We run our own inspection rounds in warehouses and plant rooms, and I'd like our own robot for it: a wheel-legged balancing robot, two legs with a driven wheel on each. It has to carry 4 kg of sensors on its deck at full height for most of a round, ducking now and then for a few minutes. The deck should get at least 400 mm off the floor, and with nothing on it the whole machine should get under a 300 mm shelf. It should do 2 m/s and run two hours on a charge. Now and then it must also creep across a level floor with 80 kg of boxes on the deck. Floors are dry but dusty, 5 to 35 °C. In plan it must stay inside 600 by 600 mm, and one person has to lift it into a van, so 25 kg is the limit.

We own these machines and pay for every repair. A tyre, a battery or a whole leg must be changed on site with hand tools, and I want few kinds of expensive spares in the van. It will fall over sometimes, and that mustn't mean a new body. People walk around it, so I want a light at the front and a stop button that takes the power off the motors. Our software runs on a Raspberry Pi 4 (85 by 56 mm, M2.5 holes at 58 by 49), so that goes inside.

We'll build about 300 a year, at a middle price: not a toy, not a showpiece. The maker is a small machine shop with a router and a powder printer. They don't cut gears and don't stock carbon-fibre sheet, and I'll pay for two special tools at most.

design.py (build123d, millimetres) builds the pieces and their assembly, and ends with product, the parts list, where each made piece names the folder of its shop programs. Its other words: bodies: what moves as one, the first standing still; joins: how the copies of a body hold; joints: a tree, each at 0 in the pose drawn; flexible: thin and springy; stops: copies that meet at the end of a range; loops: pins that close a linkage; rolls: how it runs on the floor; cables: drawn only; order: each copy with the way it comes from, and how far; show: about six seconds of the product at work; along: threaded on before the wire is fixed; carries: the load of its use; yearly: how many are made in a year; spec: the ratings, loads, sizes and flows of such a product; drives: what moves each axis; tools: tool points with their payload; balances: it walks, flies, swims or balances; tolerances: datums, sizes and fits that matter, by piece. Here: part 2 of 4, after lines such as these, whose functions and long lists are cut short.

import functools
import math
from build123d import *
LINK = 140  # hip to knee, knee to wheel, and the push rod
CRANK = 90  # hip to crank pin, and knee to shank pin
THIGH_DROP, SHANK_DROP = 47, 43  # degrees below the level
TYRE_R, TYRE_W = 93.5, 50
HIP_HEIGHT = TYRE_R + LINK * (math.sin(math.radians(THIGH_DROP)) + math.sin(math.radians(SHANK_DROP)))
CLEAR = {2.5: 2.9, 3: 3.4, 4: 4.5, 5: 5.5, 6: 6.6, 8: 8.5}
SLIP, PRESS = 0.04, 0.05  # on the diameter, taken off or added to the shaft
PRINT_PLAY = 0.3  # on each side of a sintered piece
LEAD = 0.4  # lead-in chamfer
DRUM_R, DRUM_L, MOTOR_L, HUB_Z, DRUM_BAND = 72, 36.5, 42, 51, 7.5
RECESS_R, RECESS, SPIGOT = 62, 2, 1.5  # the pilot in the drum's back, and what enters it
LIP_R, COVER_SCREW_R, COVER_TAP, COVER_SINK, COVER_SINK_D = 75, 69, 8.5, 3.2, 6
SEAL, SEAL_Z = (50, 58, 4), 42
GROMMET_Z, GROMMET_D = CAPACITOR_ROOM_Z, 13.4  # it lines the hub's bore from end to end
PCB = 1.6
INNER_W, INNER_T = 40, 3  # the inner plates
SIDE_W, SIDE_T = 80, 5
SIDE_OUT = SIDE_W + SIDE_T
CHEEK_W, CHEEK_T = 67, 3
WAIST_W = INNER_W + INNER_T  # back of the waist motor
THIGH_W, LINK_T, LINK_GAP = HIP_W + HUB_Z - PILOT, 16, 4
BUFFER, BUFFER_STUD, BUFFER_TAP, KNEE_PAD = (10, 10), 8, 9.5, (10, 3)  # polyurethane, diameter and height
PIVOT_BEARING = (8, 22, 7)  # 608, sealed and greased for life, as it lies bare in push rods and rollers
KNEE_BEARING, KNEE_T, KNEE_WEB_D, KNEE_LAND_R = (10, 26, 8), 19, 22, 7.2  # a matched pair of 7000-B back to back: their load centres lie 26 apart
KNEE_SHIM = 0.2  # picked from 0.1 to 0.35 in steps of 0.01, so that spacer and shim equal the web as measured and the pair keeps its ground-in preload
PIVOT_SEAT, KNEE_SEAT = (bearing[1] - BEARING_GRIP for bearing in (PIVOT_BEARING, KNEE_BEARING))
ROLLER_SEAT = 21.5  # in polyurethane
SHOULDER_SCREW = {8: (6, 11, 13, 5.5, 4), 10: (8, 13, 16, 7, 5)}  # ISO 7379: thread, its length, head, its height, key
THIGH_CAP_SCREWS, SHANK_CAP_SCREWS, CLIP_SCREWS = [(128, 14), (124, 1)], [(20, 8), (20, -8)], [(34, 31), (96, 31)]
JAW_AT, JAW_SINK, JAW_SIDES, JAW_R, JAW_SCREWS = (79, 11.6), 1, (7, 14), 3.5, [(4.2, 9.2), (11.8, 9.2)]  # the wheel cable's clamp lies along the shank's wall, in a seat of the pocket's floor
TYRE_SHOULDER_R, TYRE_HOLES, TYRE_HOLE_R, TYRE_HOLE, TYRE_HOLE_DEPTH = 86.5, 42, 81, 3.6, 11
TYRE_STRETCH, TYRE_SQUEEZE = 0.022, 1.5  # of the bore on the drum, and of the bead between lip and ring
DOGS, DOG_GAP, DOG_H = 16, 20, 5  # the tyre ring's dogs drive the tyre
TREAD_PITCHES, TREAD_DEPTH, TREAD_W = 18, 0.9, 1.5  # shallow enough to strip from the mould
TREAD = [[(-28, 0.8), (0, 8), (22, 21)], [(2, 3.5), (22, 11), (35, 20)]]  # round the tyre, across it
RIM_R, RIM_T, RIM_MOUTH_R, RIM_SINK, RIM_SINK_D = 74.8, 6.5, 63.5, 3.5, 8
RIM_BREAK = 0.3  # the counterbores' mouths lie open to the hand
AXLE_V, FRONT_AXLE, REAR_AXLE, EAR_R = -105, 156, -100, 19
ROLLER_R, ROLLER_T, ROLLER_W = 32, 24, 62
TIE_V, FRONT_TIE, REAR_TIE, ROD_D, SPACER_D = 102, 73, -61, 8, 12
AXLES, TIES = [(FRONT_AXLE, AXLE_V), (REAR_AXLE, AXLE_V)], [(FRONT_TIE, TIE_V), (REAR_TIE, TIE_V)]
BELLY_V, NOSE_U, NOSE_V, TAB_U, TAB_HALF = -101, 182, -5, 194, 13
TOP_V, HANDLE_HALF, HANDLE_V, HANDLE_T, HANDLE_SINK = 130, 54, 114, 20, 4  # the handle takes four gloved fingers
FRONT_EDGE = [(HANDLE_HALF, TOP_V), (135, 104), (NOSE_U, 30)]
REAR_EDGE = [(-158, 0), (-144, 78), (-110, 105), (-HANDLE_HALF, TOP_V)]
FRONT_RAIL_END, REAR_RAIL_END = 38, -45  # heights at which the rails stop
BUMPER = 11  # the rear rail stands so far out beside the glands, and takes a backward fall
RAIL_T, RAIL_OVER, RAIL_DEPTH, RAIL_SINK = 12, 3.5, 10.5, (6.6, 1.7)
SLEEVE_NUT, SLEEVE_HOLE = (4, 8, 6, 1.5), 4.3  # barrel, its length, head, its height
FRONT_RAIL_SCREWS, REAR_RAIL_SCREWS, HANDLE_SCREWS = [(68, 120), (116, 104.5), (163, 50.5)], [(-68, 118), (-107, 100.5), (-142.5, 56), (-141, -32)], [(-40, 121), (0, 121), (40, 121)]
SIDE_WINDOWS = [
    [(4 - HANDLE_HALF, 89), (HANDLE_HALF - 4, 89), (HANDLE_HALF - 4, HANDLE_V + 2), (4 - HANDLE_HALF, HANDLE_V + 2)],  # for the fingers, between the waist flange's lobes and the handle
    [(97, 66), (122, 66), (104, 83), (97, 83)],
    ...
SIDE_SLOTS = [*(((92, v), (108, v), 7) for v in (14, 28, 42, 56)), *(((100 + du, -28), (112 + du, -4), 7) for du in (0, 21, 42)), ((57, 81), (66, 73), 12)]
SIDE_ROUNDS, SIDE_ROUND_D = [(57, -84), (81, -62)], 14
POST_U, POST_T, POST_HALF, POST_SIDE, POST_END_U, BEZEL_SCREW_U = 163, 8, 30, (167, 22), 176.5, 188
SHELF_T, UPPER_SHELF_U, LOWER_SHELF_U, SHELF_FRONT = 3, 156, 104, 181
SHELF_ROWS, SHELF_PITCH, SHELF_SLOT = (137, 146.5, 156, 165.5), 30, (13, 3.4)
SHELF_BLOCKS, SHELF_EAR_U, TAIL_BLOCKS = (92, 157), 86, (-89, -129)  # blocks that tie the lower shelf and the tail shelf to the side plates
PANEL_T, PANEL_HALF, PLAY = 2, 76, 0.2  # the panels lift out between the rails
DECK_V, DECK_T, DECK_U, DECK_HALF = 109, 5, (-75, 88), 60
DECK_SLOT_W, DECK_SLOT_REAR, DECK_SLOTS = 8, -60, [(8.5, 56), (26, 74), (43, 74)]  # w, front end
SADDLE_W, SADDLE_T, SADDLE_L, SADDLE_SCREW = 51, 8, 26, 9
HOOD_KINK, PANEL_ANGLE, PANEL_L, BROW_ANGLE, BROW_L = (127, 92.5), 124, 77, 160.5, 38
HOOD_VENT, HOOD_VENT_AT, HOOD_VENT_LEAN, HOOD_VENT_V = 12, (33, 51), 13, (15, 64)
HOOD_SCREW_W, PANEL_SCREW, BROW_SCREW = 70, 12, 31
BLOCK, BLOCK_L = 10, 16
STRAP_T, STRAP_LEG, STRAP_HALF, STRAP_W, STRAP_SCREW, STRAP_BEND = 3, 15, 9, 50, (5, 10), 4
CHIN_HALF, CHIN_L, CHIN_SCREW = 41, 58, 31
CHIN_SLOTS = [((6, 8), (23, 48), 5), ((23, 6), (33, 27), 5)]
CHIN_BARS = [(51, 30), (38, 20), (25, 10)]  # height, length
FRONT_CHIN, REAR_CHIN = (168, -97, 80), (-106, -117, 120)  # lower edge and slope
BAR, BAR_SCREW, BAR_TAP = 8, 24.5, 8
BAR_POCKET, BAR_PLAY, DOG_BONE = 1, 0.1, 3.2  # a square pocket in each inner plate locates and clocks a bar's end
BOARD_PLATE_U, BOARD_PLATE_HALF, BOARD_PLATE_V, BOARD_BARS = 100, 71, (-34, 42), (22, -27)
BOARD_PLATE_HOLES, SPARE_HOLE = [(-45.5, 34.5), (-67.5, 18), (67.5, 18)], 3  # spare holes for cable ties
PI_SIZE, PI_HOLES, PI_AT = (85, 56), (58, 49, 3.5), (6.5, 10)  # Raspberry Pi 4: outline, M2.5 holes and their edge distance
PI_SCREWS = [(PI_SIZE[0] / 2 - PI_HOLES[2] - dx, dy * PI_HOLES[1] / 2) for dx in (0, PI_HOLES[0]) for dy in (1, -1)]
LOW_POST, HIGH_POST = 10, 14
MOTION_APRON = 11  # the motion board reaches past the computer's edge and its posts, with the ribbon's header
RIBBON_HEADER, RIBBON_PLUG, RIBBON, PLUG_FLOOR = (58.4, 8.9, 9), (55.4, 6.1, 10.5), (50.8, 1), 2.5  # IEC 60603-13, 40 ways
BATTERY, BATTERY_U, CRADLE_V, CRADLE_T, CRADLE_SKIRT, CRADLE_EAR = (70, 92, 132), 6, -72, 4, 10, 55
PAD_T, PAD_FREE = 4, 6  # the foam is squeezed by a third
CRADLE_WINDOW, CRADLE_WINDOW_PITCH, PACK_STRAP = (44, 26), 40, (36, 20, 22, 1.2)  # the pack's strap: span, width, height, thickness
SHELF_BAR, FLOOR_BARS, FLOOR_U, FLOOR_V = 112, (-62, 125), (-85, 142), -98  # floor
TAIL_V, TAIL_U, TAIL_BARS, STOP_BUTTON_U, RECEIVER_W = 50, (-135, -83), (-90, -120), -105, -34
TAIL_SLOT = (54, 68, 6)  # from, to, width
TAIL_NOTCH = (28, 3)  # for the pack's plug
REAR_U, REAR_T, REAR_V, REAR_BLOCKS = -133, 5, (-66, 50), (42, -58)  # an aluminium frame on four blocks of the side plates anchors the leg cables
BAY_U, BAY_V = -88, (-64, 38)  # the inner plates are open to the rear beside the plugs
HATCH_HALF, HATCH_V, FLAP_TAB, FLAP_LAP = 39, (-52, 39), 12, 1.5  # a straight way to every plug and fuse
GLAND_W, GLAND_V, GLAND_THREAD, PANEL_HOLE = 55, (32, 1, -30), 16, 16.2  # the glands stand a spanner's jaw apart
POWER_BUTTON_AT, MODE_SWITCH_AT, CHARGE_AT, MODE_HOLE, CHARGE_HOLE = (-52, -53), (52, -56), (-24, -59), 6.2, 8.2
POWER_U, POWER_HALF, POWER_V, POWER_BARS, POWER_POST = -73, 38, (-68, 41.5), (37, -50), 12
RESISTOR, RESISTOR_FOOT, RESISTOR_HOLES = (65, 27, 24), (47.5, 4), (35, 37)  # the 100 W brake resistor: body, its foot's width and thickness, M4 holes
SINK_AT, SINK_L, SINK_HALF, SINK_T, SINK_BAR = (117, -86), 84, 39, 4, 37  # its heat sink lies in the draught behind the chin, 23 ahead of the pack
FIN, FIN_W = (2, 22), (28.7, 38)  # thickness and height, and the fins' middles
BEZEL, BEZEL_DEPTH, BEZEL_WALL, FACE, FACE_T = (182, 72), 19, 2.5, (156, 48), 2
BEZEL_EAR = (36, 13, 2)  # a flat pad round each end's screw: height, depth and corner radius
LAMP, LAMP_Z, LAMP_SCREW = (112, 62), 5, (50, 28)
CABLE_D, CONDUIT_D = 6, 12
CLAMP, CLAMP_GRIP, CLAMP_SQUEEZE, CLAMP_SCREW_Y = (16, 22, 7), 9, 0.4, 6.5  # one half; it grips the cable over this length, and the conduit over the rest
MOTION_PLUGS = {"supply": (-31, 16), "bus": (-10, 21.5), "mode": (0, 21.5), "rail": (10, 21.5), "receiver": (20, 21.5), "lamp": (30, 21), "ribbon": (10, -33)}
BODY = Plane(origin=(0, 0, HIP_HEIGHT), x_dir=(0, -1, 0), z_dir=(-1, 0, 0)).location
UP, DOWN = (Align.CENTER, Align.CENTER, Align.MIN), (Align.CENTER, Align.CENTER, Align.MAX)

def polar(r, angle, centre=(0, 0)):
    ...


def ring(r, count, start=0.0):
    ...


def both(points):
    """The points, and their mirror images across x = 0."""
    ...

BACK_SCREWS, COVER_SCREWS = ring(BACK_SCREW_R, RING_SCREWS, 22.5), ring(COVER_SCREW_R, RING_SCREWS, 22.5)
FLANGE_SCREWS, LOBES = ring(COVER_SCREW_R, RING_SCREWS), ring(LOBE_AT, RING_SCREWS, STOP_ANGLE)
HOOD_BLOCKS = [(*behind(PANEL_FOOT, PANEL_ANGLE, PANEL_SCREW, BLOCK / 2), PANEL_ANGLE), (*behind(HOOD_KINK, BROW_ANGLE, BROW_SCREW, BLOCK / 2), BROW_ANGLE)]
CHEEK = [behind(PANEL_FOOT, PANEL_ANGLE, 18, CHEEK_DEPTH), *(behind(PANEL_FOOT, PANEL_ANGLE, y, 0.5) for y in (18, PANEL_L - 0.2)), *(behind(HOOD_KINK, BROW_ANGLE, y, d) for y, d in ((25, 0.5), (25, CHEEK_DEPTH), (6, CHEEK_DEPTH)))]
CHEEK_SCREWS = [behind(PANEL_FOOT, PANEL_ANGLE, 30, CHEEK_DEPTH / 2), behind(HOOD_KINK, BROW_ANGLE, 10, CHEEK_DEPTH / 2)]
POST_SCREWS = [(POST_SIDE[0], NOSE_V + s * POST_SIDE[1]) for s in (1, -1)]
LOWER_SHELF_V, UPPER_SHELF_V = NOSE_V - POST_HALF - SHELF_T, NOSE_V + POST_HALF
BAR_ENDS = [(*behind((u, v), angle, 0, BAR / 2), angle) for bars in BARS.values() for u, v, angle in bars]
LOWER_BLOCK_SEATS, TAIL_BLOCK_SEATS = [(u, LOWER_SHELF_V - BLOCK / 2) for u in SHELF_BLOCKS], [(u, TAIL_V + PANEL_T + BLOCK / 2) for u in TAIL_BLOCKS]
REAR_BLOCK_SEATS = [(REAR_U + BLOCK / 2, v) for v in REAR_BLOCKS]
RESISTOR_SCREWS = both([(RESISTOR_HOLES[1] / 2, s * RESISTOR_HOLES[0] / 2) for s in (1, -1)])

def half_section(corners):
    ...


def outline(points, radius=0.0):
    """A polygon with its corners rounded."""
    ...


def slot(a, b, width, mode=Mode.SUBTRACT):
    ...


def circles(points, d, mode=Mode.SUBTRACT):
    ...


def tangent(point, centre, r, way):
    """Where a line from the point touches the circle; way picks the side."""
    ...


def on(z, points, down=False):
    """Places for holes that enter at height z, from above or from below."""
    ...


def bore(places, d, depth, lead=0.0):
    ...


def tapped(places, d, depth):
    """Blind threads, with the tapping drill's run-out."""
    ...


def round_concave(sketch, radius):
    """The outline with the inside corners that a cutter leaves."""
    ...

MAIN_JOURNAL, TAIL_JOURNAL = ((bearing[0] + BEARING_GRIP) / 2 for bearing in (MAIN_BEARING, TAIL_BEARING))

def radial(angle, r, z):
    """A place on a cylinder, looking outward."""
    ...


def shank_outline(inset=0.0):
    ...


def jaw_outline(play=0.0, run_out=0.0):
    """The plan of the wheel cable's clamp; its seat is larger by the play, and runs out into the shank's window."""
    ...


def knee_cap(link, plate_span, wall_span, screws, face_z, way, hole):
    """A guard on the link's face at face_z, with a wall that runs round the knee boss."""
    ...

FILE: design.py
def make_shank_cap():
    return knee_cap(shank_outline(), (-LINK, 25), (-LINK, 2), SHANK_CAP_SCREWS, LINK_T, 1, SHOULDER_SCREW[KNEE_BEARING[0]][2] + 1)


CLAMP_SCREWS = [(CLAMP_GRIP / 2, s * CLAMP_SCREW_Y) for s in (1, -1)]


def clamp_half(plan, holes):
    """The cable runs along x in the parting face, away from its motor."""
    length, _, height = CLAMP
    with BuildPart() as clamp:
        extrude(plan, height)
        bore([radial(180, 0, 0)], CABLE_D - CLAMP_SQUEEZE, length, 0.8)
        bore([radial(0, length, 0)], CONDUIT_D - CLAMP_SQUEEZE, length - CLAMP_GRIP)
        bore(on(height, holes), CLEAR[3], height)
        bore(on(height, holes), COVER_SINK_D + 0.2, COVER_SINK)
    return clamp.part


def make_cable_clamp():
    length, width, _ = CLAMP
    with BuildSketch() as plan:
        with Locations((length / 2, 0)):
            RectangleRounded(length, width, 1.5)
    return clamp_half(plan.sketch, CLAMP_SCREWS)


def make_right_jaw():
    """With the left jaw it makes the wheel cable's clamp, whose screws stand on one side."""
    return clamp_half(jaw_outline(), JAW_SCREWS)


def make_left_jaw():
    with BuildPart() as jaw:
        add(mirror(make_right_jaw(), Plane.XZ, mode=Mode.PRIVATE))
    return jaw.part


# ---- Wheel

DOG_R = DRUM_R - LEAD + SLIP / 2  # the dogs centre the ring on the drum's band
TYRE_RING = [(RECESS_R - 1.5, 0), (RECESS_R - 1.5, -1), (RIM_MOUTH_R, -RIM_T), (RIM_R, -RIM_T, 0.8), (RIM_R, DOG_H, 0.8), (DOG_R, DOG_H, LEAD), (DOG_R, 0)]


def dogs(inner, outer):
    """What the gaps leave of a ring."""
    with BuildSketch() as teeth:
        Circle(outer)
        Circle(inner, mode=Mode.SUBTRACT)
        with PolarLocations(DOG_R, DOGS):
            Rectangle(DOG_GAP, DOG_GAP, mode=Mode.SUBTRACT)
    return teeth.sketch


def make_tyre_ring():
    with BuildPart() as rim:
        revolve(half_section(TYRE_RING), Axis.Z)
        with PolarLocations(DOG_R, DOGS):
            Box(DOG_GAP, DOG_GAP, DOG_H, align=UP, mode=Mode.SUBTRACT)
        bore(on(-RIM_T, BACK_SCREWS, down=True), CLEAR[4], RIM_T)
        bore(on(-RIM_T, BACK_SCREWS, down=True), RIM_SINK_D, RIM_SINK, RIM_BREAK)
    return rim.part


def tyre_section(under=0.0):
    half, seat, grip = TYRE_W / 2, (DRUM_L + TYRE_SQUEEZE) / 2, DRUM_R * (1 - TYRE_STRETCH)
    with BuildSketch(Plane.XZ) as section:
        with BuildLine():
            ThreePointArc((TYRE_SHOULDER_R - under, -half), (TYRE_R - under, 0), (TYRE_SHOULDER_R - under, half))
            Polyline((TYRE_SHOULDER_R - under, half), (LIP_R + PLAY, half), (LIP_R + PLAY, seat), (grip, seat), (grip, -seat), (LIP_R + PLAY, -seat), (LIP_R + PLAY, -half), (TYRE_SHOULDER_R - under, -half))
        make_face()
        fillet(section.vertices().filter_by(lambda v: v.X > LIP_R + 5), 3)
    return section.sketch


def tread_groove(path, side):
    """One swept groove, pointed at both ends."""
    a, b, c = ((x, side * y) for x, y in path)
    with BuildPart() as cutter:
        with BuildSketch(Plane.YZ.offset(LIP_R + 3)):
            with BuildLine():
                ThreePointArc(a, (b[0], b[1] + TREAD_W / 2), c)
                ThreePointArc(a, (b[0], b[1] - TREAD_W / 2), c)
            make_face()
        extrude(amount=TYRE_R - LIP_R, dir=(1, 0, 0))
        revolve(tyre_section(TREAD_DEPTH), Axis.Z, mode=Mode.SUBTRACT)
    return cutter.part


def make_tyre():
    with BuildPart() as tyre:
        revolve(tyre_section(), Axis.Z)
        for way in (1, -1):
            extrude(Pos(Z=way * (DRUM_L / 2 - DOG_H - PLAY)) * dogs(DRUM_R - 3, LIP_R + PLAY), DOG_H + TYRE_SQUEEZE, dir=(0, 0, way), mode=Mode.SUBTRACT)
        holes = ring(TYRE_HOLE_R, TYRE_HOLES, 180 / TYRE_HOLES)
        with Locations(*on(TYRE_W / 2, holes), *on(-TYRE_W / 2, holes, down=True)):
            Cone(TYRE_HOLE / 2 - 0.2, TYRE_HOLE / 2, TYRE_HOLE_DEPTH, align=DOWN, mode=Mode.SUBTRACT)
        grooves = [(tread_groove(path, side), (side < 0) / 2) for path in TREAD for side in (1, -1)]
        add([Rot(0, 0, 360 * (k + shift) / TREAD_PITCHES) * cutter for cutter, shift in grooves for k in range(TREAD_PITCHES)], mode=Mode.SUBTRACT)
    return tyre.part


# ---- Plates

HEEL = tangent(REAR_EDGE[0], AXLES[1], EAR_R, 1)


def make_side_plate():
    (front, rear), chin = AXLES, (FRONT_AXLE + EAR_R, AXLE_V)
    nose = [chin, (chin[0], -55), (NOSE_U, LOWER_SHELF_V), (NOSE_U, NOSE_V - TAB_HALF), (TAB_U, NOSE_V - TAB_HALF), (TAB_U, NOSE_V + TAB_HALF), (NOSE_U, NOSE_V + TAB_HALF)]
    with BuildSketch() as blank:
        add(outline([*nose, *FRONT_EDGE[::-1], *REAR_EDGE[::-1], HEEL, rear, (REAR_AXLE, BELLY_V), (FRONT_AXLE, BELLY_V), front]))
        circles(AXLES, 2 * EAR_R, Mode.ADD)
        fillet(blank.vertices().filter_by(lambda v: abs(v.Y - BELLY_V) < 0.01 or abs(v.Y - nose[1][1]) < 0.01), 18)
    with BuildPart() as plate:
        with BuildSketch():
            add(blank.sketch)
            circles([(0, 0)], 2 * LIP_R + 1)
            for window in SIDE_WINDOWS:
                add(outline(window, 3), mode=Mode.SUBTRACT)
            for a, b, width in SIDE_SLOTS:
                slot(a, b, width)
            circles(SIDE_ROUNDS, SIDE_ROUND_D)
            circles(AXLES + LOBES[:1], ROD_HOLE)
            circles(TIES, CLEAR[5])
            circles(LOBES[1:], CLEAR[4])
            circles(FRONT_RAIL_SCREWS + REAR_RAIL_SCREWS, SLEEVE_HOLE)
            circles([*HANDLE_SCREWS, *CHEEK_SCREWS, *POST_SCREWS, *LOWER_BLOCK_SEATS, *TAIL_BLOCK_SEATS, *REAR_BLOCK_SEATS, (BEZEL_SCREW_U, NOSE_V), *(b[:2] for b in HOOD_BLOCKS)], CLEAR[3])
            circles([(NOSE_U + 1.2, NOSE_V + s * (TAB_HALF + 1.2)) for s in (1, -1)], 4)  # relief for the bezel's back
        extrude(amount=SIDE_T)
    return plate.part


def bar_pockets():
    """The square pockets of the bars' ends, with their corners relieved for the cutter."""
    side = BAR + 2 * BAR_PLAY
    with BuildSketch() as pockets:
        with Locations(*(Pos(u, v) * Rot(0, 0, angle) for u, v, angle in BAR_ENDS)):
            Rectangle(side, side)
            with GridLocations(side - 2, side - 2, 2, 2):
                Circle(DOG_BONE / 2)
    return pockets.sketch


@functools.cache
def make_left_inner_plate():
    top, ear, (low, high) = DECK_V, 12, BAY_V
    front_chin, rear_chin = polar(CHIN_L, FRONT_CHIN[2], FRONT_CHIN), polar(CHIN_L, REAR_CHIN[2], REAR_CHIN)
    edge = [(FRONT_AXLE - 20, BELLY_V), (FRONT_AXLE - 6, AXLE_V - ear), polar(-18, FRONT_CHIN[2], FRONT_CHIN), polar(1.9, FRONT_CHIN[2], front_chin), (BOARD_PLATE_U, LOWER_SHELF_V), (BOARD_PLATE_U, 45), (FRONT_TIE + 11, 72), (FRONT_TIE + 11, top), (FRONT_TIE - 13, top), (40, 80), (-28, 80)]
    edge += [(REAR_TIE + 13, top), (REAR_TIE - 11, top), (REAR_TIE - 11, TAIL_V), (REAR_U, TAIL_V), (REAR_U, high), (BAY_U, high), (BAY_U, low), (REAR_U, low)]
    edge += [(REAR_U, rear_chin[1] + (REAR_U - rear_chin[0]) * math.tan(math.radians(REAR_CHIN[2]))), REAR_CHIN[:2], (REAR_AXLE + 6, AXLE_V - ear), (REAR_AXLE + 20, BELLY_V)]
    with BuildPart() as plate:
        with BuildSketch():
            add(outline(edge, 2.2))
            circles([(0, 0)], 104)
            add(outline([(80, -80), (150, -80), (155, -54), (80, -54)], 6), mode=Mode.SUBTRACT)
            circles(AXLES + TIES, ROD_HOLE)
            circles(BACK_SCREWS, CLEAR[4])
            circles([end[:2] for end in BAR_ENDS], CLEAR[3])
        extrude(amount=INNER_T)
        extrude(Pos(Z=INNER_T) * bar_pockets(), BAR_POCKET, dir=(0, 0, -1), mode=Mode.SUBTRACT)
    return plate.part


def make_right_inner_plate():
    with BuildPart() as plate:
        add(mirror(make_left_inner_plate(), Plane.XZ, mode=Mode.PRIVATE))
    return plate.part


def make_cheek_plate():
    with BuildPart() as plate:
        with BuildSketch():
            add(outline(CHEEK, 2.2))
            circles(CHEEK_SCREWS, CLEAR[3])
        extrude(amount=CHEEK_T)
    return plate.part


def panel(half, y0, y1, radius):
    with Locations((0, (y0 + y1) / 2)):
        RectangleRounded(2 * half, abs(y1 - y0), radius)


# Level panels have y = -u, but the floor has y = u
DECK_SCREWS = both([(SADDLE_W + SADDLE_T / 2, -u + s * SADDLE_SCREW) for u, _ in TIES for s in (1, -1)])
SHELF_SCREWS = both([(SIDE_W - POST_T / 2, -POST_END_U)])
LOWER_BLOCK_SCREWS, TAIL_BLOCK_SCREWS = (both([(HOOD_SCREW_W, -u) for u in blocks]) for blocks in (SHELF_BLOCKS, TAIL_BLOCKS))
STRAP_HOLES = [STRAP_W + s * STRAP_SCREW[0] for s in (1, -1)]


def make_deck():
    with BuildPart() as deck:
        with BuildSketch():
            panel(DECK_HALF, -DECK_U[1], -DECK_U[0], 5)
            for x, front in both(DECK_SLOTS):
                slot((x, -front), (x, -DECK_SLOT_REAR), DECK_SLOT_W)
            circles(DECK_SCREWS, CLEAR[3])
        extrude(amount=DECK_T)
    return deck.part


def make_brow_panel():
    with BuildPart() as brow:
        with BuildSketch():
            panel(PANEL_HALF, 0.5, BROW_L, 1.5)
            circles(both([(HOOD_SCREW_W, BROW_SCREW), *((x, STRAP_SCREW[1]) for x in STRAP_HOLES)]), CLEAR[3])
        extrude(amount=PANEL_T)
    return brow.part


def make_front_panel():
    low, high = HOOD_VENT_V
    with BuildPart() as front:
        with BuildSketch():
            panel(PANEL_HALF, 0, PANEL_L - 0.5, 1.5)
            for x in HOOD_VENT_AT:
                vent = [(x - HOOD_VENT / 2, low), (x + HOOD_VENT / 2, low), (x + HOOD_VENT / 2 + HOOD_VENT_LEAN, high), (x - HOOD_VENT / 2 + HOOD_VENT_LEAN, high)]
                for s in (1, -1):
                    add(outline([(s * a, b) for a, b in vent], 2.2), mode=Mode.SUBTRACT)
            circles(both([(HOOD_SCREW_W, PANEL_SCREW), *((x, PANEL_L - STRAP_SCREW[1]) for x in STRAP_HOLES)]), CLEAR[3])
        extrude(amount=PANEL_T)
    return front.part


def make_upper_shelf():
    with BuildPart() as shelf:
        with BuildSketch():
            panel(SIDE_W - PLAY, -SHELF_FRONT, -UPPER_SHELF_U, 1)
            circles(SHELF_SCREWS, CLEAR[3])
        extrude(amount=SHELF_T)
    return shelf.part


def make_lower_shelf():
    length, width = SHELF_SLOT
    with BuildPart() as shelf:
        with BuildSketch():
            panel(SIDE_W - PLAY, -SHELF_FRONT, -SHELF_EAR_U, 1)
            with Locations((0, -SHELF_EAR_U)):
                RectangleRounded(2 * (SIDE_W - BLOCK_L - 2), 2 * (LOWER_SHELF_U - SHELF_EAR_U), 3, mode=Mode.SUBTRACT)
            for row, u in enumerate(SHELF_ROWS):
                for k in range(-4, 5):
                    with Locations((k * SHELF_PITCH / 2, -u)):
                        if (k + row) % 2:
                            Circle(width / 2, mode=Mode.SUBTRACT)
                        else:
                            SlotOverall(length, width, mode=Mode.SUBTRACT)
            circles(SHELF_SCREWS + LOWER_BLOCK_SCREWS + both([(BAR_SCREW, -SHELF_BAR)]), CLEAR[3])
        extrude(amount=SHELF_T)
    return shelf.part


def make_board_plate():
    with BuildPart() as plate:
        with BuildSketch():
            panel(BOARD_PLATE_HALF, *BOARD_PLATE_V, 12)
            for x, y in both([(57, 6)]):
                with Locations((x, y)):
                    RectangleRounded(14, 34, 4, mode=Mode.SUBTRACT)
                slot((x - 8, -24), (x + 8, -24), 6)
            circles(both([(BAR_SCREW, v) for v in BOARD_BARS]), CLEAR[3])
            circles(BOARD_PLATE_HOLES, SPARE_HOLE)
            circles([(PI_AT[0] + x, PI_AT[1] + y) for x, y in PI_SCREWS], CLEAR[2.5])
        extrude(amount=SHELF_T)
    return plate.part


def make_chin_panel():
    with BuildPart() as chin:
        with BuildSketch():
            panel(CHIN_HALF, 0, CHIN_L, 9)
            for a, b, width in CHIN_SLOTS:
                for s in (1, -1):
                    slot((s * a[0], a[1]), (s * b[0], b[1]), width)
            for y, length in CHIN_BARS:
                with Locations((0, y)):
                    SlotOverall(length, 5, mode=Mode.SUBTRACT)
            circles(both([(BAR_SCREW, CHIN_SCREW)]), CLEAR[3])
        extrude(amount=PANEL_T)
    return chin.part


def make_tail_shelf():
    with BuildPart() as shelf:
        with BuildSketch():
            panel(PANEL_HALF, -TAIL_U[1], -TAIL_U[0], 3)
            with Locations((0, -TAIL_U[1])):
                RectangleRounded(TAIL_NOTCH[0], 2 * TAIL_NOTCH[1], 2, mode=Mode.SUBTRACT)
            circles([(0, -STOP_BUTTON_U)], PANEL_HOLE)  # IEC 60947-5-1 mounting hole, 16 mm
            for s in (1, -1):
                slot((s * TAIL_SLOT[0], -STOP_BUTTON_U), (s * TAIL_SLOT[1], -STOP_BUTTON_U), TAIL_SLOT[2])
            circles(TAIL_BLOCK_SCREWS + both([(BAR_SCREW, -u) for u in TAIL_BARS]), CLEAR[3])
        extrude(amount=PANEL_T)
    return shelf.part


FLAP_SCREWS = [(0, (edge + rim) / 2) for edge, rim in zip(HATCH_V, REAR_V)]
REAR_SCREWS, GLANDS = both([(HOOD_SCREW_W, v) for v in REAR_BLOCKS]), both([(GLAND_W, v) for v in GLAND_V])


def make_rear_panel():
    """A closed frame round the hatch; the glands screw into its sides, and the motors' plugs pass through their holes."""
    with BuildPart() as rear:
        with BuildSketch():
            panel(PANEL_HALF, REAR_V[0], REAR_V[1] - PLAY, 3)
            with Locations((0, sum(HATCH_V) / 2)):
                RectangleRounded(2 * HATCH_HALF, HATCH_V[1] - HATCH_V[0], 3, mode=Mode.SUBTRACT)
            circles(GLANDS, GLAND_THREAD)
            circles([POWER_BUTTON_AT], PANEL_HOLE)
            circles([MODE_SWITCH_AT], MODE_HOLE)
            circles([CHARGE_AT], CHARGE_HOLE)
            circles(REAR_SCREWS, CLEAR[3])
            circles(FLAP_SCREWS, 3)
        extrude(amount=REAR_T)
    return rear.part


def make_access_flap():
    """Shuts the hatch; it comes off alone, and holds no cable."""
    with BuildSketch() as blank:
        panel(HATCH_HALF + FLAP_LAP, HATCH_V[0] - FLAP_LAP, HATCH_V[1] + FLAP_LAP, 3)
        panel(FLAP_TAB, REAR_V[0], REAR_V[1] - PLAY, 3)
    with BuildPart() as flap:
        extrude(round_concave(blank.sketch, 2.2), PANEL_T, dir=(0, 0, 1))
        bore(on(PANEL_T, FLAP_SCREWS), CLEAR[3], PANEL_T)
    return flap.part


def make_floor_plate():
    with BuildPart() as floor:
        with BuildSketch():
            panel(INNER_W - PLAY, *FLOOR_U, 3)
            for u in range(80, 116, 11):
                slot((-22, u), (22, u), 5)
            circles(both([(BAR_SCREW, u) for u in FLOOR_BARS]), CLEAR[3])
        extrude(amount=PANEL_T)
    return floor.part


# ---- Bars, blocks and rods


BAR_HALF = INNER_W + BAR_POCKET
BAR_HOLES, BAR_END_HOLES = on(0, [(0, 0), *both([(BAR_SCREW, 0)])]), [radial(a, BAR_HALF, -BAR / 2) for a in (0, 180)]


def make_cross_bar():
    with BuildPart() as bar:
        Box(2 * BAR_HALF, BAR, BAR, align=DOWN)
        bore(BAR_HOLES, 3, BAR)
        tapped(BAR_END_HOLES, 3, BAR_TAP)
    return bar.part


POST_LUG, POST_HOLES = 6, [(BEZEL_SCREW_U, 0), *((u, v - NOSE_V) for u, v in POST_SCREWS)]
POST_ENDS = [Pos(POST_END_U, 0) * radial(a, POST_HALF, POST_T / 2) for a in (90, 270)]


def make_nose_post():
    """Stands between the shelves; its lug takes the bezel's screw. x is u, y is measured from the nose's middle."""
    half = [(POST_U, POST_HALF), (SHELF_FRONT, POST_HALF), (SHELF_FRONT, POST_LUG), (TAB_U - 1, POST_LUG)]
    with BuildPart() as post:
        extrude(round_concave(outline([*half, *((x, -y) for x, y in half[::-1])]), 3.2), POST_T)
        bore(on(POST_T, POST_HOLES), 3, POST_T)
        tapped(POST_ENDS, 3, BAR_TAP)
    return post.part


BLOCK_TAP, BLOCK_CROSS_HOLE = 6, [radial(90, BLOCK / 2, HOOD_SCREW_W - SIDE_W)]


def make_hood_block():
    """Its end (z = 0) bears on the side plate; the hood's screw enters along y."""
    with BuildPart() as block:
        Box(BLOCK, BLOCK, BLOCK_L, align=DOWN)
        tapped(on(0, [(0, 0)]), 3, BLOCK_TAP)
        bore(BLOCK_CROSS_HOLE, 3, BLOCK)
    return block.part


SINK_SCREWS = both([(BAR_SCREW, s * SINK_BAR) for s in (1, -1)])


def sink_section():
    """A base with two fins on each side of the resistor."""
    thickness, height = FIN
    with BuildSketch() as section:
        Rectangle(2 * SINK_HALF, SINK_T, align=(Align.CENTER, Align.MIN))
        with Locations(*both([(w, SINK_T) for w in FIN_W])):
            Rectangle(thickness, height, align=(Align.CENTER, Align.MIN))
        fillet(section.vertices(), 0.6)
    return section.sketch


def make_heat_sink():
    with BuildPart() as sink:
        with BuildSketch(Plane.XZ):
            add(sink_section())
        extrude(amount=SINK_L / 2, both=True)
        bore(on(SINK_T, SINK_SCREWS), CLEAR[3], SINK_T)
        bore(on(SINK_T, RESISTOR_SCREWS), CLEAR[4], SINK_T)
    return sink.part


SADDLE_H, SADDLE_R, ROD_HOLE = 2 * (DECK_V - TIE_V), 1.5, ROD_D + 0.1
SADDLE_HOLES = [Pos(s * SADDLE_SCREW, 0) * radial(90, SADDLE_H / 2, SADDLE_T / 2) for s in (1, -1)]


def make_deck_saddle():
    with BuildPart() as saddle:
        with BuildSketch():
            RectangleRounded(SADDLE_L, SADDLE_H, SADDLE_R)
            Circle(ROD_HOLE / 2, mode=Mode.SUBTRACT)
        extrude(amount=SADDLE_T)
        bore(SADDLE_HOLES, 3, SADDLE_H)
    return saddle.part


def make_hood_strap():
    """Joins front panel and brow; the origin is the kink between their inner faces, the front panel's leg runs to -y."""
    bend = BROW_ANGLE - PANEL_ANGLE
    with BuildPart() as strap:
        with BuildSketch(Plane.YZ) as section:
            tip, mitre = polar(STRAP_LEG, -bend), STRAP_T * math.tan(math.radians(bend / 2))
            add(outline([(-STRAP_LEG, 0), (-STRAP_LEG, -STRAP_T), (-mitre, -STRAP_T), polar(STRAP_T, -bend - 90, tip), tip, (0, 0)]))
            fillet(section.vertices().sort_by_distance((0, 0, 0))[0], STRAP_BEND + STRAP_T)
            fillet(section.vertices().sort_by_distance((-mitre, -STRAP_T, 0))[0], STRAP_BEND)
        extrude(amount=STRAP_HALF, both=True)
        bore(STRAP_TAPS, 3, STRAP_T)
    return strap.part


STRAP_TAPS = [leg * Pos(s * STRAP_SCREW[0], y) for leg, y in ((Pos(), -STRAP_SCREW[1]), (Rot(PANEL_ANGLE - BROW_ANGLE, 0, 0), STRAP_SCREW[1])) for s in (1, -1)]
TIE_HALF, AXLE_HALF, AXLE_STUD, AXLE_D, TIE_TAP = SIDE_W - 0.5, SIDE_OUT - 2, 9.5, ROD_D - 0.02, 13
TIE_ROD = [(0, -TIE_HALF), (ROD_D / 2, -TIE_HALF, LEAD), (ROD_D / 2, TIE_HALF, LEAD), (0, TIE_HALF)]
AXLE_END = [(AXLE_D / 2, AXLE_HALF, LEAD), (3, AXLE_HALF), (3, AXLE_HALF + AXLE_STUD, 0.6), (0, AXLE_HALF + AXLE_STUD)]
ROLLER_AXLE = [*((r, -z, *c) for r, z, *c in AXLE_END[::-1]), *AXLE_END]
ROLLER_HUB = 2 * PIVOT_BEARING[2] + SADDLE_T
SPACERS = {"Centre tube": 2 * INNER_W, "Tie spacer": SIDE_W - SADDLE_W - SADDLE_T, "Inner spacer": SADDLE_W - WAIST_W, "Roller spacer": SIDE_W - ROLLER_W - ROLLER_HUB // 2, "Pivot spacer": LINK_T - 2 * PIVOT_BEARING[2], "Knee spacer": KNEE_T - 2 * KNEE_BEARING[2] - KNEE_SHIM}
SPACER_BORE, TUBE_D = 8.2, SADDLE_H  # the deck rests on the centre tubes and the inner plates as well as on its saddles


def make_tie_rod():
    with BuildPart() as rod:
        revolve(half_section(TIE_ROD), Axis.Z)
        tapped(on(TIE_HALF, [(0, 0)]) + on(-TIE_HALF, [(0, 0)], down=True), 5, TIE_TAP)
    return rod.part


def make_roller_axle():
    with BuildPart() as axle:
        revolve(half_section(ROLLER_AXLE), Axis.Z)
    return axle.part


def spacer_section(length, d=SPACER_D, hole=SPACER_BORE):
    return [(hole / 2, 0), (d / 2, 0, 0.3), (d / 2, length, 0.3), (hole / 2, length)]


KNEE_SPACER_BORE = KNEE_BEARING[0] + 0.2
KNEE_SPACER = spacer_section(SPACERS["Knee spacer"], TUBE_D, KNEE_SPACER_BORE)


def turned(corners):
    with BuildPart() as piece:
        revolve(half_section(corners), Axis.Z)
    return piece.part


def make_centre_tube():
    return turned(spacer_section(SPACERS["Centre tube"], TUBE_D))


def make_tie_spacer():
    return turned(spacer_section(SPACERS["Tie spacer"], TUBE_D))


def make_inner_spacer():
    return turned(spacer_section(SPACERS["Inner spacer"]))


def make_roller_spacer():
    return turned(spacer_section(SPACERS["Roller spacer"]))


def make_pivot_spacer():
    return turned(spacer_section(SPACERS["Pivot spacer"]))


def make_knee_spacer():
    return turned(KNEE_SPACER)

# ---- Guards, nose and battery cradle


def band(edge, overs, depth):
    """A strip along the side plate's edge (rear to front), from so far outside each corner to so deep inside."""
    def shifted(distances):
        slopes = [math.atan2(b[1] - a[1], b[0] - a[0]) for a, b in zip(edge, edge[1:])]
        pairs = zip([slopes[0], *slopes], [*slopes, slopes[-1]])
        return [polar(d / math.cos((p - q) / 2), math.degrees((p + q) / 2) + 90, point) for point, (p, q), d in zip(edge, pairs, distances)]

    return outline(shifted(overs) + shifted([-depth] * len(edge))[::-1])


def at_height(a, b, v):
    return (a[0] + (b[0] - a[0]) * (v - a[1]) / (b[1] - a[1]), v)


def rail(edge, screws, bumpers=0):
    """A channel that sits astride the side plate's edge; z = 0 is the plate's middle. Its first corners may stand out as a bumper."""
    with BuildPart() as guard:
        extrude(band(edge, [BUMPER] * bumpers + [RAIL_OVER] * len(edge), RAIL_DEPTH), RAIL_T / 2, both=True)
        fillet(guard.edges().filter_by(Plane.XY), 1.8)
        extrude(band(edge, [PRINT_PLAY] * len(edge), 2 * RAIL_DEPTH), SIDE_T / 2 + PRINT_PLAY, both=True, mode=Mode.SUBTRACT)
        with Locations((0, TOP_V)):
            Box(2 * (HANDLE_HALF + 2 * PRINT_PLAY), 60, HANDLE_T, mode=Mode.SUBTRACT)
        bore(on(RAIL_T / 2, screws), SLEEVE_HOLE, RAIL_T)
        bore(on(RAIL_T / 2, screws) + on(-RAIL_T / 2, screws, down=True), *RAIL_SINK)
    return guard.part


def make_front_rail():
    return rail([*FRONT_EDGE[:-1], at_height(*FRONT_EDGE[-2:], FRONT_RAIL_END)], FRONT_RAIL_SCREWS)


def make_rear_rail():
    return rail([at_height(HEEL, REAR_EDGE[0], REAR_RAIL_END), *REAR_EDGE], REAR_RAIL_SCREWS, bumpers=2)


def make_handle():
    top = TOP_V + RAIL_OVER + 1
    with BuildPart() as handle:
        with BuildSketch(Plane.YZ):
            with Locations(((top + HANDLE_V) / 2, 0)):
                RectangleRounded(top - HANDLE_V, HANDLE_T, 4)
            with Locations((TOP_V + PRINT_PLAY - 20, 0)):
                Rectangle(40, SIDE_T + 2 * PRINT_PLAY, mode=Mode.SUBTRACT)
        extrude(amount=HANDLE_HALF, both=True)
        bore(on(HANDLE_T / 2, HANDLE_SCREWS), CLEAR[3], HANDLE_T)
        bore(on(HANDLE_T / 2, HANDLE_SCREWS) + on(-HANDLE_T / 2, HANDLE_SCREWS, down=True), 8.5, HANDLE_SINK)
    return handle.part


LAMP_SCREWS = both([(LAMP_SCREW[0], s * LAMP_SCREW[1]) for s in (1, -1)])
BEZEL_SEAT = SIDE_OUT + 2.5


def make_bezel():
    """Open at the back (z = 0); its ends slide over the side plates' tabs."""
    front, (ear_height, ear_depth, ear_r), end = BEZEL_DEPTH - 2 * FACE_T, BEZEL_EAR, BEZEL[0] / 2 + PLAY
    with BuildPart() as bezel:
        with BuildSketch():
            SlotOverall(*BEZEL)
        extrude(amount=BEZEL_DEPTH)
        fillet(bezel.edges().group_by(Axis.Z)[-1], 4)
        with BuildSketch(Plane.YZ):
            with Locations((0, ear_depth / 2)):
                RectangleRounded(ear_height, ear_depth, ear_r)
        extrude(amount=end, both=True)
        with BuildSketch():
            SlotOverall(*(size - 2 * BEZEL_WALL for size in BEZEL))
            Rectangle(2 * (SIDE_OUT + PRINT_PLAY), BEZEL[1], mode=Mode.INTERSECT)
        extrude(amount=front, mode=Mode.SUBTRACT)
        with BuildSketch():
            SlotOverall(*(size - 6 for size in FACE))
        extrude(amount=BEZEL_DEPTH, mode=Mode.SUBTRACT)
        with BuildSketch(Plane.XY.offset(BEZEL_DEPTH)):
            SlotOverall(*(size + 2 * PRINT_PLAY for size in FACE))
        extrude(amount=-FACE_T, mode=Mode.SUBTRACT)
        with Locations(*on(front, LAMP_SCREWS)):
            Cylinder(3, front - LAMP_Z, align=DOWN)
        bore(on(LAMP_Z, LAMP_SCREWS, down=True), 1.7, 8)
        ends = [radial(a, end, BEZEL_SCREW_U - NOSE_U) for a in (0, 180)]
        bore(ends, CLEAR[3], 8)
        bore(ends, 6.4, end - BEZEL_SEAT)
    return bezel.part


def make_face_plate():
    with BuildPart() as face:
        with BuildSketch():
            SlotOverall(*FACE)
        extrude(amount=FACE_T)
    return face.part


CRADLE_SCREWS = both([(BAR_SCREW, s * CRADLE_EAR) for s in (1, -1)])


def cradle_windows():
    """The pack's strap and its lead pass through them."""
    with GridLocations(0, CRADLE_WINDOW_PITCH, 1, 2):
        RectangleRounded(*CRADLE_WINDOW, 5, mode=Mode.SUBTRACT)


def make_battery_cradle():
    wide, long = (size + 2 * PRINT_PLAY for size in BATTERY[:2])
    with BuildPart() as cradle:
        with BuildSketch():
            RectangleRounded(wide + 4, 2 * CRADLE_EAR + BAR, 4)
            cradle_windows()
            circles(CRADLE_SCREWS, CLEAR[3])
        extrude(amount=CRADLE_T)
        with BuildSketch(Plane.XY.offset(CRADLE_T)):
            RectangleRounded(wide + 4, long + 4, 4)
            RectangleRounded(wide, long, 2, mode=Mode.SUBTRACT)
        extrude(amount=CRADLE_SKIRT)
        chamfer(cradle.faces().sort_by(Axis.Z)[-1].inner_wires()[0].edges(), 0.8)
    return cradle.part


def make_battery_pad():
    with BuildPart() as pad:
        with BuildSketch():
            RectangleRounded(BATTERY[0] - 2, BATTERY[1] - 2, 3)
            cradle_windows()
        extrude(amount=PAD_FREE)
    return pad.part


# ---- Boards


def make_motion_board():
    with BuildPart() as board:
        with BuildSketch():
            panel(PI_SIZE[0] / 2, -PI_SIZE[1] / 2 - MOTION_APRON, PI_SIZE[1] / 2, 3)
            circles(PI_SCREWS, 2.7)
        extrude(amount=PCB)
    return board.part


POWER_SCREWS = both([(BAR_SCREW, v) for v in POWER_BARS])


def make_power_board():
    with BuildPart() as board:
        with BuildSketch():
            panel(POWER_HALF, *POWER_V, 3)
            circles(POWER_SCREWS, 3.2)
        extrude(amount=PCB)
    return board.part


# ---- Bought parts


def socket_screw(d, length, head_d, head, key, dome=False):
    top = [(head_d / 2, 0.15 * head), (0.45 * head_d, 0.45 * head), (0.33 * head_d, 0.85 * head), (0.62 * key, head)] if dome else [(head_d / 2, head, 0.08 * d)]
    with BuildPart() as screw:
        revolve(half_section([(0, -length), (d / 2, -length, 0.12 * d), (d / 2, 0), (head_d / 2, 0), *top, (0, head)]), Axis.Z)
        with BuildSketch(Plane.XY.offset(head)):
            RegularPolygon(key / 2, 6, major_radius=False)
        extrude(amount=-0.55 * head, mode=Mode.SUBTRACT)
    return screw.part


def make_cap_screw(d, length):
    return socket_screw(d, length, {2.2: 4, 2.5: 4.5, 3: 5.5, 4: 7, 5: 8.5}[d], d if d > 2.2 else 1.6, {2.2: 1.5, 2.5: 2, 3: 2.5, 4: 3, 5: 4}[d])


def make_button_screw(d, length):
    return socket_screw(d, length, 1.9 * d, 0.55 * d, {3: 2, 4: 2.5, 5: 3}[d], dome=True)


def make_shoulder_screw(d, length):
    (size, run, head_d, head, key), shoulder = SHOULDER_SCREW[d], d / 2 - 0.01
    with BuildPart() as screw:
        revolve(half_section([(0, -length - run), (size / 2, -length - run, 0.7), (size / 2, -length), (shoulder, -length, 0.3), (shoulder, 0), (head_d / 2, 0, 0.5), (head_d / 2, head, 0.6), (0, head)]), Axis.Z)
        with BuildSketch(Plane.XY.offset(head)):
            RegularPolygon(key / 2, 6, major_radius=False)
        extrude(amount=-0.6 * head, mode=Mode.SUBTRACT)
    return screw.part


def make_buffer():
    return turned([(0, -BUFFER_STUD), (2, -BUFFER_STUD, 0.4), (2, 0), (BUFFER[0] / 2, 0), (BUFFER[0] / 2, BUFFER[1], 0.8), (0, BUFFER[1])])


def make_knee_pad():
    d, height = KNEE_PAD
    return turned([(0, -height), (d / 2 - 0.8, -height), (d / 2, 0), (0, 0)])


def make_nut(d, flats, height, collar=0.0, dome=False):
    with BuildPart() as nut:
        with BuildSketch():
            RegularPolygon(flats / 2, 6, major_radius=False)
        extrude(amount=height)
        if collar:
            with Locations((0, 0, height)):
                Cylinder(0.47 * flats, collar, align=UP)
            fillet(nut.edges().group_by(Axis.Z)[-1], 0.45 * flats if dome else 0.4 * collar)
        bore(on(0, [(0, 0)], down=True), d, 1.2 * d if dome else height + collar)
    return nut.part


def make_sleeve_nut():
    barrel, length, head_d, head = SLEEVE_NUT
    with BuildPart() as nut:
        add(socket_screw(barrel, length, head_d, head, 2, dome=True))
        bore(on(-length, [(0, 0)], down=True), 3, length - 1)
    return nut.part


def make_sleeve(inner, outer, length):
    return turned([(inner / 2, 0), (outer / 2, 0), (outer / 2, length), (inner / 2, length)])


def make_pin(d, length):
    return turned([(0, 0), (d / 2, 0, d / 20), (d / 2, length, d / 20), (0, length)])


def make_inner_ring(bearing):
    d, outer, width = bearing
    return make_sleeve(d, d + 0.32 * (outer - d), width)


def make_outer_ring(bearing):
    d, outer, width = bearing
    inner = (d + 0.32 * (outer - d) + 0.5) / 2
    return turned([(inner, 0), (outer / 2, 0, 0.3), (outer / 2, width, 0.3), (inner, width)])


def make_shaft_seal():
    d, outer, width = SEAL
    return turned([(d / 2 + 1, 0), (outer / 2, 0, 0.3), (outer / 2, width), (d / 2 + 1, width), (d / 2, 1.6), (d / 2, 1.2)])


def make_grommet():
    """Its mouth is flared where the cable turns."""
    grip, length = (CABLE_D - CLAMP_SQUEEZE) / 2, HUB_Z - GROMMET_Z
    return turned([(grip, 0), (GROMMET_D / 2, 0, LEAD), (GROMMET_D / 2, length), (grip + 2, length), (grip, length - 4)])


def make_standoff(length, stud=0.0, d=2.5):
    with BuildPart() as post:
        with BuildSketch():
            RegularPolygon(d - 0.25, 6, major_radius=False)
        extrude(amount=length)
        if stud:
            Cylinder(d / 2, stud, align=DOWN)
        bore(on(length, [(0, 0)]), d, 7 if stud else length)
    return post.part


def make_roller():
    half, hub, seat = ROLLER_T / 2, ROLLER_HUB / 2, ROLLER_SEAT / 2
    with BuildPart() as roller:
        with BuildSketch(Plane.XZ):
            with BuildLine():
                ThreePointArc((ROLLER_R - half, -half), (ROLLER_R, 0), (ROLLER_R - half, half))
                side = [(ROLLER_R - half, half), (17, half), (16, hub), (seat, hub), (seat, hub - PIVOT_BEARING[2]), (9, hub - PIVOT_BEARING[2])]
                Polyline(*side, *((r, -z) for r, z in side[::-1]))
            make_face()
        revolve(axis=Axis.Z)
    return roller.part


def make_battery():
    with BuildPart() as pack:
        Box(*BATTERY, align=UP)
        fillet(pack.edges(), 3)
        span, width, height, webbing = PACK_STRAP
        with BuildSketch(Plane.XZ.offset(-CRADLE_WINDOW_PITCH / 2)):
            with Locations((0, BATTERY[2])):
                RectangleRounded(span, 2 * height, 9)
                RectangleRounded(span - 2 * webbing, 2 * (height - webbing), 9 - webbing, mode=Mode.SUBTRACT)
        extrude(amount=width / 2, both=True)
    return pack.part


PI_HEADER, PI_PINS = (PI_SIZE[0] / 2 - PI_HOLES[2] - PI_HOLES[0] / 2, -PI_HOLES[1] / 2), (51, 5, 8.5)
# x, y, and the size of the USB, Ethernet, header, processor, HDMI, power and audio parts
PI_PARTS = [(-36, 19, 17, 13, 16), (-36, 1, 17, 13, 16), (-34.5, -17.5, 21, 16, 13.5), (*PI_HEADER, *PI_PINS), (13, -4.5, 15, 15, 2.4), (16.5, 25, 6.5, 8, 3), (3, 25, 6.5, 8, 3), (31.3, 25, 9, 7.5, 3.2), (-11.5, 22, 7, 13, 6)]


def make_computer():
    with BuildPart() as computer:
        with BuildSketch():
            RectangleRounded(*PI_SIZE, 3)
            circles(PI_SCREWS, 2.7)
        extrude(amount=PCB)
        for x, y, *size in PI_PARTS:
            with Locations((x, y, PCB)):
                Box(*size, align=UP)
    return computer.part


def make_ribbon_header():
    with BuildPart() as header:
        Box(*RIBBON_HEADER, align=UP)
        with Locations((0, 0, PLUG_FLOOR)):
            Box(*RIBBON_PLUG, align=UP, mode=Mode.SUBTRACT)
    return header.part


def make_ribbon():
    """The flat cable with a plug at each end, in the motion board's coordinates."""
    (x, low_y), high_y, (width, thickness) = MOTION_PLUGS["ribbon"], PI_HEADER[1], RIBBON
    low, high = PCB + PLUG_FLOOR, 2 * PCB + HIGH_POST + PLUG_FLOOR
    leave = RIBBON_PLUG[2] - 2
    bend = (high - low) / 2
    with BuildPart() as ribbon:
        with BuildSketch(Plane.YZ.offset(x)):
            with Locations((low_y, low + leave + bend)):
                SlotCenterToCenter(RIBBON_PLUG[1], 2 * bend + thickness)
                SlotCenterToCenter(RIBBON_PLUG[1], 2 * bend - thickness, mode=Mode.SUBTRACT)
            with Locations((low_y, low)):
                Rectangle(4 * bend, 4 * bend + leave, align=Align.MIN, mode=Mode.SUBTRACT)
            with Locations((low_y, high + leave)):
                Rectangle(high_y - low_y, thickness, align=(Align.MIN, Align.CENTER))
        extrude(amount=width / 2, both=True)
        with Locations((x, low_y, low), (x, high_y, high)):
            Box(*RIBBON_PLUG, align=UP)
        with Locations((x, high_y, high)):
            Box(*PI_PINS[:2], PI_PINS[2] - PLUG_FLOOR, align=UP, mode=Mode.SUBTRACT)
    return ribbon.part


def make_brake_resistor():
    """Its leads leave the end at +y."""
    (length, width, height), (foot, sole) = RESISTOR, RESISTOR_FOOT
    with BuildPart() as resistor:
        Box(width, length, height, align=UP)
        chamfer(resistor.edges().filter_by(Axis.Y).group_by(Axis.Z)[-1], 5)
        Box(foot, length, sole, align=UP)
        bore(on(sole, RESISTOR_SCREWS), CLEAR[4], sole)
    return resistor.part


def make_lamp():
    with BuildPart() as lamp:
        with BuildSketch():
            RectangleRounded(*LAMP, 3)
            circles(LAMP_SCREWS, 2.4)
        extrude(amount=PCB)
        with Locations((0, 0, PCB)), GridLocations(14, 14, 8, 3):
            Box(5, 5, 1.6, align=UP)
    return lamp.part


RECEIVER = (32, 20, 9)


def make_receiver():
    with BuildPart() as receiver:
        Box(*RECEIVER, align=UP)
        fillet(receiver.edges().filter_by(Axis.Z), 2)
    return receiver.part


def make_stop_button():
    return turned([(0, -28), (7.4, -28), (7.4, -10), (8, -10), (8, 0), (12, 0), (12, 14), (10, 14), (10, 20), (15, 22), (15, 28, 2), (0, 30)])


def make_power_button():
    return turned([(0, -24), (7.4, -24), (7.4, -10), (8, -10), (8, 0), (9, 0), (9, 2, 0.8), (6, 2), (6, 2.6), (0, 2.6)])


def make_mode_switch():
    return turned([(0, -18), (2.8, -18), (2.8, -8), (3, -8), (3, 0), (4.6, 0), (4.6, 1.6), (3, 1.6), (3, 4), (1.2, 4), (1.6, 14, 0.6), (0, 14)])


def make_charge_socket():
    return turned([(0, -13), (3.25, -13), (3.25, -8), (4, -8), (4, 0), (5, 0), (5, 2, 0.4), (2.8, 2), (2.8, -7), (1, -7), (1, 0), (0, 0)])


GLAND_L, GLAND_HEX, GLAND_STUD = 18, (20, 7), 8


def make_gland():
    r, mouth, grip = GLAND_THREAD / 2, (CONDUIT_D - CLAMP_SQUEEZE) / 2, (CABLE_D - CLAMP_SQUEEZE) / 2
    with BuildPart() as gland:
        revolve(half_section([(grip, -GLAND_STUD), (r, -GLAND_STUD, 0.8), (r, 0), (9.5, 0), (9.5, GLAND_L, 1.5), (mouth, GLAND_L), (mouth, 2), (grip, 2)]), Axis.Z)
        with BuildSketch():
            RegularPolygon(GLAND_HEX[0] / 2, 6, major_radius=False)
            Circle(r, mode=Mode.SUBTRACT)
        extrude(amount=GLAND_HEX[1])
    return gland.part


CLIP_REACH, CLIP_T, CLIP_BORE, STRAP_BORE = 11, 1, CONDUIT_D - CLAMP_SQUEEZE, CONDUIT_D + 0.4  # the clips grip the conduit


def make_clip(d, reach):
    """A P-clip; the origin is under its screw, and what it holds runs along x."""
    r = d / 2
    with BuildPart() as clip:
        with BuildSketch(Plane.YZ):
            with Locations((-reach, r + CLIP_T)):
                Circle(r + CLIP_T)
            with Locations((4 - (reach + 4) / 2, CLIP_T)):
                Rectangle(reach + 4, 2 * CLIP_T)
            circles([(-reach, r + CLIP_T)], d)
        extrude(amount=3.5, both=True)
        bore(on(2 * CLIP_T, [(0, 0)]), CLEAR[3], 2 * CLIP_T)
    return clip.part


def make_conduit_strap():
    """Gathers three conduits side by side; they run along z, and slide in it."""
    with BuildPart() as strap:
        with BuildSketch():
            SlotCenterToCenter(2 * STRAP_BORE, STRAP_BORE + 3)
            SlotCenterToCenter(2 * STRAP_BORE, STRAP_BORE, mode=Mode.SUBTRACT)
        extrude(amount=5, both=True)
    return strap.part


# ---- Where each copy sits, what it moves with, and the order in which it is fitted
# Every machine screw that has no lock nut, and the dome nuts, are set with medium threadlocker.

PLACES, BODIES, JOINS, JOINTS, LOOPS, DRIVES, STOPS, CABLES = {}, {"frame": []}, [], [], [], [], [], []
SIDES = {1: "right", -1: "left"}
FLIP = Rot(180, 0, 0)
THIGH_ANGLE, CRANK_ANGLE = -THIGH_DROP, 180 + SHANK_DROP
KNEE_AT, CRANK_PIN_AT = polar(LINK, THIGH_ANGLE), polar(CRANK, CRANK_ANGLE)
WHEEL_AT = polar(LINK, CRANK_ANGLE, KNEE_AT)
AXIS = [-1, 0, 0]


def side(s, at, w, angle=0):
    """A place on the right (1) or left (-1) side, with z pointing outward."""
    return BODY * Pos(*at[:2], s * w) * Rot(0, 0, angle) * (Pos() if s > 0 else FLIP)


def upright(s, w, thickness):
    """The place of a plate that is the same on both sides."""
    return BODY * Pos(0, 0, w if s > 0 else -w - thickness)


def across(u, v, angle):
    """The place of a panel across the body: y runs at that slope, z points outward."""
    a = math.radians(angle)
    return Plane(origin=(0, -u, HIP_HEIGHT + v), x_dir=(1, 0, 0), z_dir=(0, -math.sin(a), -math.cos(a))).location


def spot(frame, x=0.0, y=0.0, z=0.0):
    return [round(c, 3) for c in (frame * Pos(x, y, z)).position]


def heading(frame, x=0.0, y=0.0, z=1.0):
    return [round(c, 5) + 0.0 for c in ((frame * Pos(x, y, z)).position - frame.position).normalized()]


def fit(piece, places, body="frame", way=1, travel=60):
    """Places copies of a piece, and gives the step that brings them in along their z (or from a direction)."""
    places, names = places if isinstance(places, list) else [places], []
    for place in places:
        PLACES.setdefault(piece, []).append(place)
        names.append(f"{piece}-{len(PLACES[piece])}")
    BODIES.setdefault(body, []).extend(names)
    return {"put": names, "from": way if isinstance(way, list) else heading(places[0], z=way), "travel": travel}


def wound(piece, place, body, how):
    """A band that is closed where it sits."""
    return {"put": fit(piece, place, body)["put"], "in_place": how}


def screws(piece, frame, places, body="frame"):
    return fit(piece, [frame * place for place in places], body, travel=30)


def join(step, other, how):
    JOINS.extend([name, other["put"][0], how] for name in step["put"])
    return step


def group(name, steps):
    return {"group": name, "steps": [{"put": steps[0]["put"]}, *steps[1:]] if "put" in steps[0] else steps}


def bring(name, frame, way=1, travel=80):
    return {"put": ["@" + name], "from": heading(frame, z=way), "travel": travel}


def bearing(size, place, outer_body, inner_body, way, seat=None, shaft=None):
    """Both rings of a ball bearing, pressed into its seat or onto its shaft."""
    outer, inner = fit(f"Bearing {size} outer ring", place, outer_body, way, 40), fit(f"Bearing {size} inner ring", place, inner_body)
    for ring_step, other in ((outer, seat), (inner, shaft)):
        if other:
            join(ring_step, other, "press")
    return {**outer, "put": outer["put"] + inner["put"]}


def bearing_pair(link, frame, width, spacer, outer_body, inner_body, size=608, one=PIVOT_BEARING[2], shim=None):
    """Two bearings with a spacer between their inner rings; a mandrel keeps spacer and shim in line until the pin goes in."""
    between = [fit(spacer, frame * Pos(Z=one), inner_body), *([fit(shim, frame * Pos(Z=one + SPACERS[spacer]), inner_body)] if shim else [])]
    return [bearing(size, frame, outer_body, inner_body, -1, link), *between, bearing(size, frame * Pos(Z=width - one), outer_body, inner_body, 1, link)]


def handed(s, place):
    """A place on a right link, or its mirror image on a left one."""
    at, facing = place.position, place.z_axis.direction
    return Plane(origin=(at.X, s * at.Y, at.Z), z_dir=(facing.X, s * facing.Y, facing.Z)).location


def cable_clamp(place, body, halves=("Cable clamp", "Cable clamp"), holes=CLAMP_SCREWS):
    """Two halves round a motor's cable and the end of its conduit; the screws draw them shut and hold them down."""
    return [fit(halves[0], place * FLIP, body, -1, 30), fit(halves[1], place, body, travel=30), screws("Screw M3x16", place, on(CLAMP[2] - COVER_SINK, holes), body)]


def hinge(name, on_body, moves, frame, **more):
    JOINTS.append({"name": name, "type": "hinge", "on": on_body, "moves": moves, "at": spot(frame), "axis": AXIS, **more})


def route(body, frame, *points):
    return [[body, spot(frame, *point)] for point in points]


def cable(d, finish, *stretches):
    """Each point takes its direction from its neighbours."""
    points = [point for stretch in stretches for point in stretch]
    unit = lambda a, b: (Vector(b[1]) - Vector(a[1])).normalized()
    ways = [unit(a, b) for a, b in zip(points, points[1:])]
    CABLES.append({"d": d, "finish": finish, "through": [[*point, [round(c, 3) for c in (p + q).normalized()]] for point, p, q in zip(points, [ways[0], *ways], [*ways, ways[-1]])]})
